We train hospital teams to steer guidewires through the arteries of the brain, and we build our own teaching equipment.
We need a magnetically steered soft thread robot, with the ring course that trainees steer it through.

1. We need 20 complete sets a year, for bench training only, never for use in a patient.
2. The thread is nominally 0.6 mm thick and can be fed 250 mm into the course. It carries no payload.
3. The front must be soft, with nothing hard that could come loose, and must spring straight when it is drawn back.
4. The course has at least 12 openings, none wider than 4.5 mm. It turns both left and right, changes height, and changes direction by at least 50° within 20 mm at one place.
5. One person works it, feeding with one hand and steering with the other from up to 70 mm away from the thread. There may be no power outlet. When the feeding hand lets go, the thread stays where it is.
6. The thread runs wet. It is wetted from an ordinary syringe with a Luer cone to ISO 80369-7, which a hand may press on with 25 N.
7. Trainees and a camera must be able to follow the thread from the front and from above. Photographs must show how small it is.
8. The course, without thread and steering device, fits a case of 450 × 180 × 75 mm inside.
9. The complete set weighs no more than 1.3 kg.
10. A worn thread is changed at the client's site without tools.
11. Aim for a cost below €900 a set, and no more than €1,500 for tooling in all.

**Design reasoning**

The forces on this thread are in millinewtons, while the hand on the syringe gives 25 N. I therefore treat the thread and the course as two separate problems.

**A thread that turns its own front end**

A small hard magnet at the tip would give plenty of torque, but it is a hard part that can come loose. Instead I fill the thread's silicone with 20% by volume of NdFeB powder and magnetise it along its axis to 128 kA/m. Every millimetre then turns itself in a field.

Silicone alone can't be pushed, so it needs a core. I take a bought 0.012 inch guidewire, 1.5 m long, with a nickel-titanium core ground to 0.08 mm at the front. With the 0.6 mm jacket around it, the stiffness is 40,000 MPa × π × 0.08⁴/64, plus a little for the silicone: about 0.089 N·mm². In the widest gap between rings, 24.7 mm, it buckles at π² × 0.089/24.7² = 1.4 mN. I estimate that the feed asks about 0.5 mN there.

For springback I allow a bend radius of 12 mm. The core's strain is then 0.04/12 = 0.33%, well within what nickel-titanium recovers.

If the core ran to the very end, the front would steer poorly. I stop it 3 mm short. That soft tip has a stiffness of only 0.0087 N·mm², a tenth of the rest.

The core thickens to 0.22 mm over 100 mm, and that taper lies wholly behind the jacket. A taper in the bends would drive the thread back out.

**How much magnet**

The sharpest aim, from the fourth course ring to the fifth, is about 43° off the ring's axis. An N52 cylinder of 50 × 50 mm gives about 27 mT at 70 mm from its face. The tip's 0.82 mm³ then feels 2.83 µN·m, which bends it by 2.83 × 3/(2 × 8.7) = 0.49 rad, or 28°. The 8.5 mm of cored thread behind it adds about 38°. That makes 66° with the field held square to the thread, and less as the thread lines up.

- A 40 × 40 mm magnet gives 16 mT and about 40°, which is too little.
- A 60 × 60 mm magnet weighs 1.27 kg, which leaves no mass for the course.
- A coil of 100 mm mean diameter would need some 14,000 ampere-turns for the same moment, and there is no outlet.

Bare, the magnet would press a finger 10 mm thick against steel with over 300 N. It therefore sits in a hollow housing, printed in polycarbonate as two equal halves, which keeps steel 15 mm off its side and 25 mm off its ends. A steel plate then pulls with about 80 N, and through the same finger with about 40 N, which pinches but doesn't crush.

A low rim round each half stands level with the magnet's end, and the hand grips behind the front one. With the hand 70 mm from the thread, the magnet is then no farther off than reckoned above.

The magnet decides much of the rest: the course may hold no steel, so I cement everything and use no screws.

**Moulding 250 mm at 0.6 mm**

A split mould would leave a parting line that scrapes along every ring, and at 20 a year it would use up the tooling money. I mould the paste round the core in a straight polyimide tube of 0.61 mm bore, which is then slit off. The wire is stripped for 265 mm. The last 15 mm serve to hold the core taut and are cut off after the cure.

The tip is a second shot on the cut end, in a sleeve with a round nose cap. It seals the core in. The jacket's rear is coned down to the 0.3 mm shaft over 1.5 mm, so that it draws back into its tube. A hydrogel skin of about 15 µm makes the wet thread slippery.

**Feeding without touching the soft part**

Fingers on the jacket would wipe its skin and could easily buckle it: 20 mm of free length carries only 2.2 mN. So a guide tube takes the whole jacket, and the fingers hold only the shaft. The jacket with its tip is 253 mm long. A 270 mm tube and its hub together give 282 mm. Stock 3 × 2 mm nylon tubing does this, sawn to length and deburred.

The hub is a bought female Luer. It leads the thread in and takes the syringe. If its load went into a 3.5 mm post, 25 N at 31 mm above the foot would give 184 MPa, and acrylic breaks far below that. So the hub's flange bears on a bracket of 5 mm sheet. At the bracket's 16 mm tongue the stress is 25 × 33.5/66.7 = 12.6 MPa.

Two rings 50 mm apart aim the tube. They leave it 0.3 mm of play, so that wet nylon can grow through them. The tube's axis passes 4.4 mm beside the centre of the first course ring, and posts leaning the worst way can add about 1.3 mm. The thread has 1.7 mm of room there, and the magnet corrects the rest.

**Six ring heights from three posts**

There are 14 course rings of 4 mm bore, laser-cut from clear 2 mm acrylic. Their centres stand 33.5 to 44 mm above the floor, at six heights. Six post lengths would mean six set-ups. A single length would need pockets from 6.5 to 17 mm deep, and so a much thicker floor. With three lengths, pockets of 6.5 to 10 mm set every height in a 12 mm floor and leave 2 mm under the deepest.

The pockets are blind, so the floor is milled. Each has a flat that matches a flat on the post and turns its ring square to the course. The 0.1 mm of play lets a ring stray by up to 0.7 mm.

The posts are sawn from clear 3.5 mm rod, then slotted and drilled for the ring's tab. Turned feet brace their roots.

The floor and the backdrop are yellow, against which a black thread shows. Under the tube the floor narrows to a 30 mm arm. A full rectangle of the same reach would weigh about 0.9 kg instead of 0.31. A US five-cent coin of cupronickel, 21.2 mm across, stands on a strip of tape to give the scale.

**Putting it together, and changing the thread**

The cut acrylic is annealed at 80 °C, or the cement would craze it. The backdrop and bracket go into their grooves first, then the posts, the feet and the rings, all from above. The tube is epoxied into the hub, since acrylic cement doesn't take on nylon. It passes through the bracket and both rings, and the hub is epoxied to the bracket. The tape and coin come last. The magnet is epoxied into one half of its housing, and the other half is epoxied on over it, edge to edge.

There are no cables, hoses or sensors. The thread goes in wet through the hub and pulls right out again.

**Check against the brief**

- Volume of 20 a year: every process suits it, and none needs a costly mould. The set is for the bench only: a label barring it from patients isn't in the model yet and must be added.
- Thickness: met as a nominal size. The jacket is 0.6 mm, or 0.63 mm over the wet skin.
- Feed of 250 mm: met in length, since the course takes about 225 mm from the tube's mouth. Whether the thread can be pushed through all 14 rings is to be tested.
- Soft front that springs straight: met on the core's strain, 0.5% with the free length bent by 60°, against some 6% recoverable. If the core sits off centre, the silicone's shrinkage leaves a slight bow, so straightness is to be tested, and so is the bond of the tip.
- Course: met, with 14 openings of 4 mm, turns both ways, 10.5 mm of rise, and 60° within 13 mm.
- Steering from 70 mm: to be tested. By calculation the very end turns 66° at most, but the free length as a whole points less far, and the sharpest aim is 43°. That lesser angle must be worked out; if it falls short, the pockets of the fourth and fifth rings must move.
- Staying put: at full feed about 0.2 g of spare wire still lies on the bench and, at a friction of 0.3, holds 0.6 mN. I estimate a push-back of 0.3 mN. To be tested.
- Syringe: not yet shown. In sheet 5% thin the bracket's stress is 13.9 MPa, against some 70 MPa for acrylic, but the tongue's sharp corners raise it. They need a radius, and the cement joint is to be tested. The course is so light that 25 N would slide it, so the other hand must steady the bracket. The tube can be filled only while the thread is out, since both use the hub's mouth. If one filling doesn't keep the thread wet for a whole run, the hub needs a side port.
- Visibility and scale: provided for, to be tested with a camera while the magnet, in its housing, is held over the course.
- Case: met, at about 403 × 158 × 67 mm of the 450 × 180 × 75 mm.
- Mass: met, at about 1.26 kg, or 1.28 kg with all sheet 5% thick, against 1.3 kg. The magnet's housing accounts for 0.13 kg.
- Change of thread without tools: met, as nothing fastens it and 0.63 mm passes the 2 mm bore. Leading it in puts fingers on the jacket, and whether the skin bears that is to be tested.
- Cost: not costed. Quotes must settle both the €900 a set and the €1,500 for tooling before release. The throwaway mould tube, the three post lengths, the laser-cut sheet and the stock tubing help with both.

The weak spots stay open. A post bears only about 4 N at its ring, so a careless sleeve can break one, and it is cemented in; the posts need thicker rod. The shaft must be fed in short strokes close to the hub, because its front buckles at about 10 mN over 20 mm. The magnet is dangerous near steel: nothing of steel may lie within 0.3 m, and nobody with an implant may come within 0.35 m. Even in its housing it can pinch a finger against steel, and a cracked housing must be taken out of use, since the bare magnet can crush one. The housing must carry these warnings, which the model lacks so far. Housed, it weighs 0.87 kg and is 80 mm thick, which will tire a small hand, so I must ask the buyer how long a run lasts.

design.py (build123d, millimetres) builds the pieces and their assembly, and ends with product, the parts list, where each made piece names the folder of its shop programs. Its other words: bodies: what moves as one, the first standing still; joins: how the copies of a body hold; joints: a tree, each at 0 in the pose drawn; after: joints that move first; holds_by: the pair that keeps a setting, or hand, or load; flexible: thin and springy; order: each copy with the way it comes from, and how far; show: about six seconds of the product at work; comes_out: pulls right out; prop: only held or worked on; flexes: a piece that bends as the hinge; bends: pressed aside as the other moves; in_place: wound, tied or threaded where it sits; limbs: a latch, tab or flap that bends as part of its piece; yearly: how many are made in a year; spec: the ratings, loads, sizes and flows of such a product; turn: leaves its place by turning; drives: what moves each axis; tools: tool points with their payload.

FILE: design.py
"""Magnetically steered soft thread robot, 0.6 mm, in its ring course.

The robot is a guidewire whose front 250 mm carry a silicone jacket filled with magnetised NdFeB powder. One hand pushes
the wire into the guide tube, which keeps the jacket straight and wet; the other holds a magnet, whose field bends the
free end toward the next ring. The course is cemented and holds no steel, since the magnet would pull at screws.
"""
import collections
import functools
import math

from build123d import *


# Thread
JACKET_D = 0.6
# The jacket is moulded and cured on the taut core, in a straight polyimide tube that is then slit off
MOULD_BORE = 0.61  # of that tube and the tip's mould: it gives the jacket's size once cured and cooled
JACKET_L = 250.0  # the length of bared core that is moulded over
CORE_SPARE_L = 15.0  # bared as well, to hold the core taut by, and cut off after the cure
TIP_L = 3.0  # the jacket runs on so far past the core
TAIL_L = 1.5  # its rear end is coned down to the shaft, so that it draws back into the tube
POWDER_SHARE, POWDER_UM, PULSE_T = 0.2, 5, 2.7  # NdFeB by volume, its grain, and the field that magnetises it
SKIN_UM = 15  # wet hydrogel
CORE_FRONT_D = 0.08
CORE_REAR_D = 0.22
TAPER_L = 100.0  # behind the jacket, under the shaft's polyurethane: a taper that lies in the bends drives the thread back
SHAFT_D = 0.3  # 0.012 inch guidewire
WIRE_L = 1500.0  # as bought
SHAFT_L = WIRE_L - JACKET_L - CORE_SPARE_L  # its drag on the bench holds the feed
DROOP_R = 400.0  # behind the hub the shaft sinks to the bench
HANK_R, HANK_STEP = 60.0, 0.5  # the spare length lies there in a hank; the tuck that keeps it wound is left out

# The thread's lie from the mouth of the tube: (radius, degrees to the left), or (None, straight length).
# The curve is elastic: the rings and the field hold a thread that is straight by itself. It is drawn as it lies
HELD_CURVE = [(43, 9), (None, 25.5), (38.5, -23), (15, -71.5), (13.5, -39), (150, -4.5), (17.5, 15.5)]
FREE_CURVE = [(16, 30.5)]  # the cored length beyond the last ring
THREAD_ROLL = -8.4  # the curve's plane rises toward the backdrop
THREAD_SIDE, THREAD_DROP = 0.55, 0.4  # it lies against the wall of the tube
FEED_TRAVEL = 250.0
TIP_LIFT_AT, TIP_TURN_AT = 0.5, 1.2  # where the soft tip's two bends are centred, from the end of the core
CORED_SWING, TIP_SWING = 60, 90  # each way from straight

# Guide tube: stock 3 x 2 nylon tubing, in a straight length
TUBE_D = 3.0
TUBE_BORE = 2.0
TUBE_AHEAD = 15.6  # from its front ring to its mouth
TUBE_L = 270.0  # takes the whole jacket, so that the fingers touch only the shaft
TUBE_SPAN = 50.0  # to a second ring, which sets its aim

# Hub: a female Luer (ISO 80369-7, 6 % cone), which leads the thread in and takes the syringe that wets the tube
LUER_D, LUER_L, LUER_CONE = 4.3, 8.0, 0.06
LUER_BODY_D, LUER_RIM_D, LUER_RIM_L = 6.7, 7.8, 1.0
BARREL_D, BARREL_L = 5.5, 9.0
FLANGE_D, FLANGE_L = 9.0, 1.5
SOCKET_D, SOCKET_L, FUNNEL_L = 3.1, 8.0, 4.0
BRACKET_W, BRACKET_TONGUE = 24.0, 16.0  # carries the hub, and with it the feeding hand

# Rings
RING_D = 7.0
RING_BORE = 4.0
RING_T = 2.0
RING_FLAT = 3.2  # it stands on this flat
TAB_W, TAB_L = 1.2, 1.2  # and a tab under the flat centres it on the post

# Posts: ground rod in three lengths. The depth of its pocket gives each ring its height
POST_D = 3.5
POST_REACH = {"A": 43.5, "B": 48.5, "C": 54.0}  # from the lower end to the ring's centre
SLOT_DEPTH = 1.0  # two cheeks hold the ring upright, and end under its bore
TAB_SOCKET_D, TAB_SOCKET_L = 2.5, 1.5
BEVEL = 0.3  # the post narrows to the ring
KEY_FLAT, KEY_L = 1.45, 10.2  # a flat at the lower end turns the ring square to the course

# Play across the seats, which an acrylic cement fills. Sheet strays by 5 %, ground rod by 0.03, tube and laser by 0.1
ROD_PLAY, SLOT_PLAY = 0.1, 0.15
TUBE_PLAY, GROOVE_PLAY = 0.3, 0.5
LEAD_IN = 0.3

# Feet
FOOT_D = 10.0
FOOT_T = 1.5
HUB_D = 4.5
BLEND = 1.0

# The course, from the tube on: each ring's place, the height of its centre above the floor plate, the heading of its axis, and its post
Stand = collections.namedtuple("Stand", "x y height heading post")
COURSE = [
    Stand(68.6, -11.2, 33.5, 202.5, "A"),
    Stand(38.5, -28.4, 33.5, 205, "A"),
    Stand(23.5, -36.7, 33.5, 192, "A"),
    Stand(7.9, -40.6, 33.5, 177, "A"),
    Stand(-4.2, -32.3, 34.5, 136, "A"),
    Stand(-5.1, -19.7, 37.0, 76, "A"),
    Stand(0.5, -5.8, 37.0, 93, "A"),
    Stand(-6.3, 6.4, 38.5, 137, "B"),
    Stand(-19.3, 10.3, 38.5, 182, "B"),
    Stand(-29.8, 1.7, 40.5, 233, "B"),
    Stand(-32.5, -12.0, 38.5, 247, "B"),
    Stand(-40.8, -25.5, 40.5, 220, "B"),
    Stand(-54.0, -32.6, 44.0, 174, "C"),
    Stand(-67.3, -20.3, 44.0, 105, "C"),
    Stand(-62.7, 4.0, 44.0, 77, "C"),
]

# Floor plate and backdrop
FLOOR_T, SHEET = 12.0, 5.0  # the floor takes pockets so deep that the posts stand square by themselves
FLOOR_W, FLOOR_FRONT, FLOOR_BACK = 170.0, -55.0, 34.0
ARM_W, ARM_PAST = 30.0, 12.0  # the floor runs on under the tube, and so far past the bracket
CORNER_R, FLOOR_EDGE = 5.0, 0.3
POCKET_R = 1.0  # in the corners of each pocket's flat
WALL_Y = 25.0
WALL_H = 55.0
TONGUE_L, TONGUE_H, GROOVE_DEPTH = 140.0, 5.5, 6.0

# The coin that gives the scale stands on a strip of tape
COIN_D, COIN_T = 21.2, 1.95
COIN_RIM, COIN_FIELD = 0.7, 0.2
COIN_X, COIN_Y = -45.1, -35.8  # the edge that it stands on
COIN_TURN, COIN_LEAN = 30, 4
TAPE_W, TAPE_L, TAPE_T = 9.0, 8.0, 0.1
TAPE_FORWARD = 1.8

MAGNET_D, MAGNET_L, MAGNET_EDGE = 50.0, 50.0, 0.5  # N52, magnetised along its axis
# Its hollow housing keeps steel so far off its side and its ends that the pull can't crush a finger
HOUSING_SIDE, HOUSING_END = 15.0, 25.0
HOUSING_WALL, HOUSING_EDGE = 2.0, 1.0
MAGNET_PLAY, MAGNET_LEDGE, MAGNET_SEAT = 0.4, 2.0, 10.0  # epoxy fills the play
GRIP_RIM = 2.0  # level with the magnet's end: the hand stays behind it
HAND_X, HAND_Y, HAND_R = -15.0, -15.0, 95.0  # the hand carries it on a dome about the middle of the course
HAND_LIFT = 60  # from so many degrees up it clears the backdrop and the rings, all round

UPWARD = (Align.CENTER, Align.CENTER, Align.MIN)
SLOT_W = RING_T + SLOT_PLAY
FOOT_BORE = POCKET_D = POST_D + ROD_PLAY
POCKET_FLAT = KEY_FLAT + ROD_PLAY / 2
TUBE_SEAT = TUBE_D + TUBE_PLAY
BARREL_SEAT = BARREL_D + TUBE_PLAY
GROOVE_W = SHEET + GROOVE_PLAY
GROOVE_Y = WALL_Y + SHEET / 2
HUB_L = SOCKET_L + FUNNEL_L + LUER_L
HOUSING_HALF_L = HOUSING_END + (MAGNET_L + MAGNET_PLAY) / 2

# Along the tube, from its front ring
FEED_LINE = Location((COURSE[0].x, COURSE[0].y), COURSE[0].heading)
TUBE_H = COURSE[0].height
HUB_X = TUBE_AHEAD - TUBE_L + SOCKET_L
BRACKET_X = HUB_X - BARREL_L + SHEET / 2
BRACKET_AT = FEED_LINE * Pos(BRACKET_X, 0)
REAR_RING = (FEED_LINE * Pos(-TUBE_SPAN, 0)).position
STANDS = [*COURSE, COURSE[0]._replace(x=REAR_RING.X, y=REAR_RING.Y)]
STATIONS = [Location((stand.x, stand.y, FLOOR_T), stand.heading) for stand in STANDS]


def length_of(curve):
    return sum(radius * math.radians(abs(amount)) if radius else amount for radius, amount in curve)


FREE_L = length_of(FREE_CURVE)
FED_L = length_of(HELD_CURVE) + FREE_L + TIP_L  # out of the tube
JACKET_BACK = JACKET_L + TIP_L - FED_L  # still behind its mouth


@functools.cache
def centre_line():
    """The axis of the cored length, from the jacket's rear end. The origin is at the tube's mouth, and the feed runs along +x."""
    with BuildLine() as line:
        last = Line((-JACKET_BACK, 0), (0, 0))
        for radius, amount in HELD_CURVE + FREE_CURVE:
            end, way = last @ 1, last % 1
            last = JernArc(end, way, radius, amount) if radius else Line(end, end + way * amount)
    return line.wire()


@functools.cache
def shaft_line():
    """The axis of the shaft, from the jacket's rear end: through the hub, down to the bench and round the hank."""
    drop = FLOOR_T + TUBE_H - THREAD_DROP - SHAFT_D / 2
    sweep_angle = math.degrees(math.acos(1 - drop / (2 * DROOP_R)))
    with BuildLine(Plane.XZ) as droop:
        last = Line((-JACKET_BACK, 0), (SOCKET_L - TUBE_L - HUB_L, 0))
        for angle in (sweep_angle, -sweep_angle):
            last = JernArc(last @ 1, last % 1, DROOP_R, angle)
    with BuildLine() as hank:
        radius, left = HANK_R, SHAFT_L - droop.wire().length
        turn = JernArc((0, 0), (-1, 0), radius, -180)
        while (left := left - turn.length) > 0.1:
            radius -= HANK_STEP
            turn = JernArc(turn @ 1, turn % 1, radius, -min(180, math.degrees(left / radius)))
    return Wire((Rot(-THREAD_ROLL, 0, 0) * Wire([*droop.edges(), *(Pos(last @ 1) * hank.wire()).edges()])).edges())


def stretch(start, end):
    return centre_line().trim(start / JACKET_L, end / JACKET_L)


def across(distance):
    """The plane square to the thread, so far from the jacket's rear end."""
    line, share = centre_line(), min(distance / JACKET_L, 1)
    return Plane(line @ share, x_dir=(0, 0, 1), z_dir=line % share)


def shaft_core():
    """The core under the polyurethane: a taper from the jacket's rear end, then parallel."""
    line = shaft_line()
    with BuildPart() as core:
        with Locations(across(0).offset(-TAPER_L)):
            Cone(CORE_REAR_D / 2, CORE_FRONT_D / 2, TAPER_L, align=UPWARD)
        with BuildSketch(across(0).offset(-TAPER_L)):
            Circle(CORE_REAR_D / 2)
        sweep(path=line.trim(TAPER_L / line.length, 1))
    return core.part


@functools.cache
def make_core():
    """The guidewire's nickel-titanium core up to the last ring: it is ground thin over the jacket's whole length."""
    rear = shaft_core()
    with BuildPart() as core:
        add(rear)
        with BuildSketch(across(0)):
            Circle(CORE_FRONT_D / 2)
        sweep(path=stretch(0, JACKET_L - FREE_L))
    return core.part


@functools.cache
def make_core_end():
    """The front of the core: it bends with the free length, and springs it back."""
    with BuildPart() as end:
        with BuildSketch(across(JACKET_L - FREE_L)):
            Circle(CORE_FRONT_D / 2)
        sweep(path=centre_line().order_edges()[-1])
    return end.part


def make_shaft_jacket():
    """The guidewire's own polyurethane, left on behind the bared length."""
    line = shaft_line()
    with BuildPart() as sleeve:
        with Locations(across(0).offset(-TAPER_L)):
            Cylinder(SHAFT_D / 2, TAPER_L, align=UPWARD)
            Cone(CORE_REAR_D / 2, CORE_FRONT_D / 2, TAPER_L, align=UPWARD, mode=Mode.SUBTRACT)
        with BuildSketch(across(0).offset(-TAPER_L)):
            Circle(SHAFT_D / 2)
            Circle(CORE_REAR_D / 2, mode=Mode.SUBTRACT)
        sweep(path=line.trim(TAPER_L / line.length, 1))
    return sleeve.part


def make_magnetic_jacket():
    """Silicone with 20 % by volume of silica-coated 5 micron NdFeB, cured on the core, under a hydrogel skin, and magnetised along its axis to 128 kA/m."""
    with BuildPart() as jacket:
        with Locations(across(0)):
            Cone(SHAFT_D / 2, JACKET_D / 2, TAIL_L, align=UPWARD)
            Cylinder(CORE_FRONT_D / 2, TAIL_L, align=UPWARD, mode=Mode.SUBTRACT)
        with BuildSketch(across(TAIL_L)):
            Circle(JACKET_D / 2)
            Circle(CORE_FRONT_D / 2, mode=Mode.SUBTRACT)
        sweep(path=stretch(TAIL_L, JACKET_L))
    return jacket.part


def tip_body(diameter, length):
    nose = diameter / 2
    with BuildPart() as tip:
        with BuildSketch():
            with BuildLine():
                Polyline((length, 0), (0, 0), (0, nose), (length - nose, nose))
                RadiusArc((length - nose, nose), (length, 0), nose)
            make_face()
        revolve(axis=Axis.X)
    return tip.part


def make_soft_tip():
    """The thread's front end, which has no core and so is ten times as supple."""
    # It is a second shot of the same paste, which cures into one with the jacket and seals the core in
    return tip_body(JACKET_D, TIP_L)


def make_guide_tube():
    with BuildPart() as tube:
        with BuildSketch(Plane.YZ):
            Circle(TUBE_D / 2)
            Circle(TUBE_BORE / 2, mode=Mode.SUBTRACT)
        extrude(amount=-TUBE_L)
    return tube.part


def make_hub():
    """The tube bottoms in its socket, and its flange stops on the bracket."""
    outside = [(0, BARREL_D), (BARREL_L, BARREL_D), (BARREL_L, FLANGE_D), (BARREL_L + FLANGE_L, FLANGE_D), (BARREL_L + FLANGE_L, LUER_BODY_D),
               (HUB_L - LUER_RIM_L, LUER_BODY_D), (HUB_L - LUER_RIM_L, LUER_RIM_D), (HUB_L, LUER_RIM_D)]
    inside = [(HUB_L, LUER_D), (HUB_L - LUER_L, LUER_D - LUER_CONE * LUER_L), (SOCKET_L, TUBE_BORE), (SOCKET_L, SOCKET_D), (0, SOCKET_D)]
    with BuildPart() as hub:
        with BuildSketch():
            Polygon(*[(-back, d / 2) for back, d in outside + inside], align=None)
        revolve(axis=Axis.X)
        chamfer(hub.edges().group_by(Axis.X)[-1], LEAD_IN)
    return hub.part


def make_hub_bracket():
    with BuildPart() as bracket:
        with BuildSketch():
            Rectangle(BRACKET_W, TUBE_H, align=(Align.CENTER, Align.MIN))
            Rectangle(BRACKET_TONGUE, TONGUE_H, align=(Align.CENTER, Align.MAX))
            with Locations((0, TUBE_H)):
                Circle(BRACKET_W / 2)
                Circle(BARREL_SEAT / 2, mode=Mode.SUBTRACT)
        extrude(amount=SHEET)
    return bracket.part


def ring(bore):
    with BuildPart() as part:
        with BuildSketch() as outline:
            Circle(RING_D / 2)
            with Locations((0, -RING_FLAT)):
                Rectangle(RING_D, RING_D, align=(Align.CENTER, Align.MAX), mode=Mode.SUBTRACT)
                Rectangle(TAB_W, TAB_L, align=(Align.CENTER, Align.MAX))
            chamfer(outline.vertices().group_by(Axis.Y)[0], LEAD_IN)
        extrude(amount=RING_T)
        Hole(bore / 2)
    return part.part


def make_ring():
    return ring(RING_BORE)


def make_tube_ring():
    return ring(TUBE_SEAT)  # the wet tube grows freely through it


def post_length(kind):
    return POST_REACH[kind] - RING_FLAT + SLOT_DEPTH


def post(kind):
    length = post_length(kind)
    with BuildPart() as part:
        Cylinder(POST_D / 2, length, align=UPWARD)
        chamfer(part.edges().group_by(Axis.Z)[0], LEAD_IN)
        chamfer(part.edges().group_by(Axis.Z)[-1], BEVEL)
        with BuildSketch():
            with Locations((KEY_FLAT, 0)):
                Rectangle(POST_D, POST_D, align=(Align.MIN, Align.CENTER))
        extrude(amount=KEY_L, mode=Mode.SUBTRACT)
        with BuildSketch(Plane.XY.offset(length)):
            Rectangle(SLOT_W, 2 * POST_D)
        extrude(amount=-SLOT_DEPTH, mode=Mode.SUBTRACT)
        with Locations((0, 0, length)):
            Hole(TAB_SOCKET_D / 2, SLOT_DEPTH + TAB_SOCKET_L)
    return part.part


def make_post_a():
    return post("A")


def make_post_b():
    return post("B")


def make_post_c():
    return post("C")


def make_foot():
    """A disc that blends up to the post and braces its root."""
    top, toe = (HUB_D / 2, FOOT_T + BLEND), (HUB_D / 2 + BLEND, FOOT_T)
    with BuildPart() as foot:
        with BuildSketch(Plane.XZ):
            with BuildLine():
                Polyline(top, (FOOT_BORE / 2, FOOT_T + BLEND), (FOOT_BORE / 2, 0), (FOOT_D / 2, 0), (FOOT_D / 2, FOOT_T), toe)
                RadiusArc(toe, top, BLEND)
            make_face()
        revolve(axis=Axis.Z)
        chamfer(foot.edges().group_by(Axis.Z)[0].sort_by(SortBy.LENGTH)[0], LEAD_IN)
    return foot.part


def floor_outline():
    with BuildSketch() as outline:
        with Locations((0, (FLOOR_FRONT + FLOOR_BACK) / 2)):
            Rectangle(FLOOR_W, FLOOR_BACK - FLOOR_FRONT)
        with Locations(FEED_LINE):
            Rectangle(ARM_PAST - BRACKET_X, ARM_W, align=(Align.MAX, Align.CENTER))
        fillet(outline.vertices(), CORNER_R)
    return outline.sketch


def pocket_depth(stand):
    return POST_REACH[stand.post] - stand.height


def make_floor_plate():
    outline, top = floor_outline(), Plane.XY.offset(FLOOR_T)
    with BuildSketch() as pocket:
        Circle(POCKET_D / 2)
        with Locations((POCKET_FLAT, 0)):
            Rectangle(POCKET_D, POCKET_D, align=(Align.MIN, Align.CENTER), mode=Mode.SUBTRACT)
        fillet(pocket.vertices().group_by(Axis.X)[-1], POCKET_R)
    with BuildPart() as plate:
        extrude(outline, amount=FLOOR_T)
        chamfer(plate.edges().group_by(Axis.Z)[-1], FLOOR_EDGE)
        for stand in STANDS:
            with BuildSketch(top):
                with Locations(Location((stand.x, stand.y), stand.heading)):
                    add(pocket.sketch)
            extrude(amount=-pocket_depth(stand), mode=Mode.SUBTRACT)
        with Locations(*STATIONS):
            CounterSinkHole(POCKET_R, POCKET_D / 2 + LEAD_IN, POCKET_D, 90)
        with BuildSketch(top):
            with Locations((0, GROOVE_Y)):
                SlotCenterToCenter(TONGUE_L, GROOVE_W)
            with Locations(BRACKET_AT):
                SlotCenterToCenter(BRACKET_TONGUE, GROOVE_W, rotation=90)
        extrude(amount=-GROOVE_DEPTH, mode=Mode.SUBTRACT)
    return plate.part


def make_backdrop():
    with BuildPart() as wall:
        with BuildSketch() as outline:
            Rectangle(FLOOR_W, WALL_H, align=(Align.CENTER, Align.MIN))
            fillet(outline.vertices().group_by(Axis.Y)[-1], CORNER_R)
            Rectangle(TONGUE_L, TONGUE_H, align=(Align.CENTER, Align.MAX))
        extrude(amount=SHEET)
    return wall.part


def make_coin():
    with BuildPart() as coin:
        Cylinder(COIN_D / 2, COIN_T)
        with BuildSketch(*coin.faces().filter_by(Axis.Z)):
            Circle(COIN_D / 2 - COIN_RIM)
        extrude(amount=-COIN_FIELD, mode=Mode.SUBTRACT)
    return coin.part


def make_tape():
    with BuildPart() as tape:
        Box(TAPE_W, TAPE_L, TAPE_T, align=UPWARD)
    return tape.part


def make_steering_magnet():
    with BuildPart() as magnet:
        Cylinder(MAGNET_D / 2, MAGNET_L, align=UPWARD)
        chamfer(magnet.edges().filter_by(GeomType.CIRCLE), MAGNET_EDGE)
    return magnet.part


def make_housing_half():
    """Printed standing on its closed end. The magnet rests on the ledge of the inner sleeve, and centres the other half."""
    radius, seat = MAGNET_D / 2 + HOUSING_SIDE, (MAGNET_D + MAGNET_PLAY) / 2
    bore, sleeve, ledge = radius - HOUSING_WALL, seat + HOUSING_WALL, MAGNET_D / 2 - MAGNET_LEDGE
    outside = [(0, 0), (radius - HOUSING_EDGE, 0), (radius, HOUSING_EDGE), (radius, HOUSING_END - GRIP_RIM), (radius + GRIP_RIM, HOUSING_END),
               (radius, HOUSING_END + GRIP_RIM), (radius, HOUSING_HALF_L)]
    inside = [(bore, HOUSING_HALF_L), (bore, HOUSING_WALL), (sleeve, HOUSING_WALL), (sleeve, HOUSING_END + MAGNET_SEAT),
              (seat, HOUSING_END + MAGNET_SEAT), (seat, HOUSING_END), (ledge, HOUSING_END), (ledge, HOUSING_WALL), (0, HOUSING_WALL)]
    with BuildPart() as half:
        with BuildSketch(Plane.XZ):
            Polygon(*outside, *inside, align=None)
        revolve(axis=Axis.Z)
    return half.part


# Places
KINDS = [stand.post for stand in STANDS]
EYES = [station * Pos(0, 0, stand.height) for station, stand in zip(STATIONS, STANDS)]
UPRIGHT = Location(Plane.YZ) * Pos(0, 0, -RING_T / 2)
TUBE_AT = EYES[0] * Pos(TUBE_AHEAD, 0, 0)
THREAD_AT = TUBE_AT * Pos(0, THREAD_SIDE, -THREAD_DROP) * Rot(THREAD_ROLL, 0, 0)
TIP_ON_JACKET = Location(Plane(centre_line() @ 1, x_dir=centre_line() % 1, z_dir=(0, 0, 1)))
TIP_AT = THREAD_AT * TIP_ON_JACKET
NOSE = (TIP_AT * Pos(TIP_L, 0, 0)).position
COIN_AT = Location((COIN_X, COIN_Y, FLOOR_T), COIN_TURN)
HOUSING_AT = Pos(HAND_X, HAND_Y + HAND_R, 0)
HALVES_AT = [HOUSING_AT, HOUSING_AT * Pos(0, 0, 2 * HOUSING_HALF_L) * Rot(180, 0, 0)]


def post_places(kind):
    return [eye * Pos(0, 0, -POST_REACH[kind]) for eye, its in zip(EYES, KINDS) if its == kind]


if __name__ == "__main__":
    foot, course_ring, tube_ring = make_foot(), make_ring(), make_tube_ring()
    assembly = Compound(children=[
        Location() * make_floor_plate(),  # Floor plate-1
        Location((0, WALL_Y + SHEET, FLOOR_T), (90, 0, 0)) * make_backdrop(),  # Backdrop-1
        *[place * make_post_a() for place in post_places("A")],  # Post A
        *[place * make_post_b() for place in post_places("B")],  # Post B
        *[place * make_post_c() for place in post_places("C")],  # Post C
        *[place * foot for place in STATIONS],  # Foot
        *[place * UPRIGHT * tube_ring for place in (EYES[0], EYES[-1])],  # Tube ring
        *[place * UPRIGHT * course_ring for place in EYES[1:-1]],  # Ring
        STATIONS[0] * Location(Plane.YZ.offset(BRACKET_X - SHEET / 2)) * make_hub_bracket(),  # Hub bracket-1
        EYES[0] * Pos(HUB_X, 0, 0) * make_hub(),  # Hub-1
        TUBE_AT * make_guide_tube(),  # Guide tube-1
        THREAD_AT * make_core(),  # Core-1
        THREAD_AT * make_core_end(),  # Core end-1
        THREAD_AT * make_shaft_jacket(),  # Shaft jacket-1
        THREAD_AT * make_magnetic_jacket(),  # Magnetic jacket-1
        TIP_AT * make_soft_tip(),  # Soft tip-1
        COIN_AT * Pos(0, -TAPE_FORWARD, 0) * make_tape(),  # Tape-1
        COIN_AT * Location((0, 0, TAPE_T), (90 - COIN_LEAN, 0, 0)) * Pos(0, COIN_D / 2, COIN_T / 2) * make_coin(),  # Coin-1
        HOUSING_AT * Pos(0, 0, HOUSING_END) * make_steering_magnet(),  # Steering magnet-1
        *[place * make_housing_half() for place in HALVES_AT],  # Housing half
    ])

POSTS = [f"Post {kind}-{KINDS[:k + 1].count(kind)}" for k, kind in enumerate(KINDS)]
FEET = [f"Foot-{k + 1}" for k in range(len(STANDS))]
RINGS = ["Tube ring-1", *(f"Ring-{k}" for k in range(1, len(COURSE))), "Tube ring-2"]
GUIDEWIRE = f"guidewire 0.012 inch x {WIRE_L:g} with tapered nitinol core"
FEED_WAY = Plane(THREAD_AT).x_dir
BEND_ROOT = across(JACKET_L - FREE_L).origin
BEND_AXIS = Plane(THREAD_AT).z_dir
BENT = round(FREE_CURVE[0][1] / 2)  # the chord of the free length, from straight
YELLOW = "#ecd432 plastic"
ABOVE = [0, 0, 1]

product = {
    "name": "Magnetically steered soft thread robot in its ring course",
    "yearly": 20,
    "pieces": {
        "Magnetic jacket": {"folder": "magnetic_jacket", "material": "silicone", "finish": "black rubber"},
        "Soft tip": {"folder": "soft_tip", "material": "silicone", "finish": "black rubber"},
        "Core": {"bought": GUIDEWIRE, "material": "nitinol", "finish": "steel", "grams": 0.3, "flexible": True},
        "Core end": {"bought": GUIDEWIRE, "material": "nitinol", "finish": "steel", "grams": 0.0003, "flexible": True},
        "Shaft jacket": {"bought": GUIDEWIRE, "material": "TPU", "finish": "black plastic", "grams": 0.05, "flexible": True},
        "Steering magnet": {"bought": "NdFeB N52 cylinder magnet 50 x 50", "material": "NdFeB", "finish": "nickel", "grams": 740},
        "Housing half": {"folder": "housing_half", "material": "PC", "finish": "#dedbd6 plastic"},
        "Guide tube": {"folder": "guide_tube", "material": "PA6", "finish": "#dedbd6 plastic"},
        "Hub": {"bought": "female Luer hub with flange, for 3 mm tubing", "material": "PC", "finish": "clear", "grams": 0.6},
        "Hub bracket": {"folder": "hub_bracket", "material": "acrylic", "finish": YELLOW},
        "Tube ring": {"folder": "tube_ring", "material": "acrylic", "finish": "clear"},
        "Ring": {"folder": "ring", "material": "acrylic", "finish": "clear"},
        **{f"Post {kind}": {"folder": f"post_{kind.lower()}", "material": "acrylic", "finish": "clear"} for kind in POST_REACH},
        "Foot": {"folder": "foot", "material": "acrylic", "finish": "clear"},
        "Floor plate": {"folder": "floor_plate", "material": "acrylic", "finish": YELLOW},
        "Backdrop": {"folder": "backdrop", "material": "acrylic", "finish": YELLOW},
        "Tape": {"bought": "double-sided tape 9 mm", "material": "PET", "finish": "clear", "grams": 0.01},
        "Coin": {"bought": "five-cent coin", "material": "cupronickel", "finish": "nickel", "grams": 5, "prop": True},
    },
    "bodies": {
        "course": ["Floor plate-1"],
        "thread": ["Magnetic jacket-1", "Core-1", "Core end-1", "Shaft jacket-1"],
        "tip": ["Soft tip-1"],
        "magnet": ["Steering magnet-1", "Housing half-1", "Housing half-2"],
    },
    "joins": [
        # The paste cures onto the core, which has a silane primer
        ["Magnetic jacket-1", "Core-1", "overmould"],
        ["Magnetic jacket-1", "Core end-1", "overmould"],
        ["Soft tip-1", "cored bend", "overmould"],
        *[[name, "Floor plate-1", "glue"] for name in ["Backdrop-1", "Hub bracket-1", *POSTS, *FEET]],
        *[[*pair, "glue"] for pair in zip(POSTS, FEET)],
        *[[*pair, "glue"] for pair in zip(RINGS, POSTS)],
        ["Guide tube-1", "Hub-1", "glue"],  # epoxy on the roughened tube: acrylic cement doesn't take on nylon
        ["Hub-1", "Hub bracket-1", "glue"],  # epoxy
        ["Tape-1", "Floor plate-1", "glue"],  # the tape's own adhesive, on both its faces
        ["Coin-1", "Tape-1", "glue"],
        ["Steering magnet-1", "Housing half-1", "glue"],  # epoxy
        ["Housing half-2", "Housing half-1", "glue"],  # epoxy
    ],
    # There is no motor, supply, board, sensor or cable. The field gives 0.7 to 2.9 uN m on each millimetre of jacket,
    # 2.2 to 8.7 uN m on the soft tip, against a stiffness of 0.089 N mm2 over the core and 0.0087 N mm2 beyond it.
    "drives": [],
    "joints": [
        {"name": "feed", "type": "slide", "on": "course", "moves": "thread", "at": THREAD_AT.position, "axis": FEED_WAY,
         "range": [-round(FED_L), FEED_TRAVEL - round(FED_L)], "comes_out": True, "holds_by": "hand"},
        {"name": "tip lift", "type": "hinge", "on": "cored bend", "moves": "tip", "at": (TIP_AT * Pos(TIP_LIFT_AT, 0, 0)).position,
         "axis": -Plane(TIP_AT).y_dir, "range": [-TIP_SWING, TIP_SWING], "flexes": "Soft tip-1", "holds_by": "load"},  # the load is the field
        {"name": "magnet", "type": "ball", "on": "course", "moves": "magnet", "at": [HAND_X, HAND_Y, HOUSING_HALF_L], "axis": [0, 1, 0],
         "range": {"tilt": [-180, 180], "lean": [-90, 0], "turn": [-180, 180]}, "after": {"magnet.lean": -HAND_LIFT}, "holds_by": "hand"},
    ],
    # The thread bends evenly along its length and in any plane
    "limbs": [
        {"name": "cored bend", "of": "Magnetic jacket-1", "box": [BEND_ROOT - Vector(FREE_L, FREE_L + 1, 1), BEND_ROOT + Vector(FREE_L, 0, 1)],
         "at": (THREAD_AT * Pos(BEND_ROOT)).position, "axis": BEND_AXIS, "range": [-CORED_SWING - BENT, CORED_SWING - BENT], "with": ["Core end-1"]},
        {"name": "tip turn", "of": "Soft tip-1", "box": [[TIP_TURN_AT, -1, -1], [TIP_L + 1, 1, 1]],
         "at": (TIP_AT * Pos(TIP_TURN_AT, 0, 0)).position, "axis": BEND_AXIS, "range": [-TIP_SWING, TIP_SWING]},
    ],
    "bends": [*[["Magnetic jacket-1", name] for name in ["Guide tube-1", *RINGS[1:-1]]],
              *[[wire, name] for wire in ("Core-1", "Shaft jacket-1") for name in ("Guide tube-1", "Hub-1", "Hub bracket-1")]],
    "tools": [{"on": "Soft tip-1", "at": NOSE, "payload_kg": 0}],
    "order": [
        {"put": ["Floor plate-1"]},
        {"put": ["Backdrop-1", "Hub bracket-1"], "from": ABOVE, "travel": 10},
        {"put": POSTS, "from": ABOVE, "travel": 15},
        {"put": FEET, "from": ABOVE, "travel": 50},
        {"put": RINGS, "from": ABOVE, "travel": 10},
        {"group": "introducer", "steps": [{"put": ["Hub-1"]}, {"put": ["Guide tube-1"], "from": FEED_WAY, "travel": 10}]},
        {"put": ["@introducer"], "from": -FEED_WAY, "travel": TUBE_L + 10},
        {"put": ["Tape-1"], "from": ABOVE, "travel": 50},
        {"put": ["Coin-1"], "from": ABOVE, "travel": 50},
        {"group": "steering", "steps": [
            {"put": ["Housing half-1"]},
            {"put": ["Steering magnet-1"], "from": ABOVE, "travel": 30},
            {"put": ["Housing half-2"], "from": ABOVE, "travel": 30},
        ]},
        {"put": ["@steering"], "from": ABOVE, "travel": 60},
        {"group": "thread", "steps": [
            {"put": ["Core-1", "Core end-1", "Shaft jacket-1"]},
            {"put": ["Magnetic jacket-1"], "in_place": "poured"},  # as a paste, pressed in round the taut core, and cured lying in its mould tube
            {"put": ["Soft tip-1"], "in_place": "poured"},  # as a paste, and cured on the jacket's end
        ]},
        {"put": ["@thread"], "in_place": "threaded"},  # wet, led in at the hub, pushed by the shaft and steered with the magnet
    ],
    "show": [
        {"move": {"magnet.lean": -50, "magnet.turn": -80, "cored bend": 14, "tip turn": 30, "tip lift": -8}, "seconds": 1.4},
        {"move": {"magnet.tilt": 40, "magnet.lean": -70, "magnet.turn": -130, "cored bend": -12, "tip turn": -11, "tip lift": 2}, "seconds": 0.9},
        {"move": {"magnet.tilt": 70, "magnet.turn": -180, "cored bend": -37, "tip turn": -45, "tip lift": 10}, "seconds": 0.9},
        {"move": {"magnet.tilt": 90, "magnet.lean": -60, "magnet.turn": -60, "cored bend": -13, "tip turn": -12, "tip lift": 31}, "seconds": 1.2},
        {"move": {"magnet.tilt": 40, "magnet.turn": -100, "cored bend": -3, "tip turn": 0, "tip lift": -3, "feed": -1}, "seconds": 1},
        {"move": {"feed": 1.5}, "seconds": 0.8},
    ],
    "spec": {"grams": 1257},
}
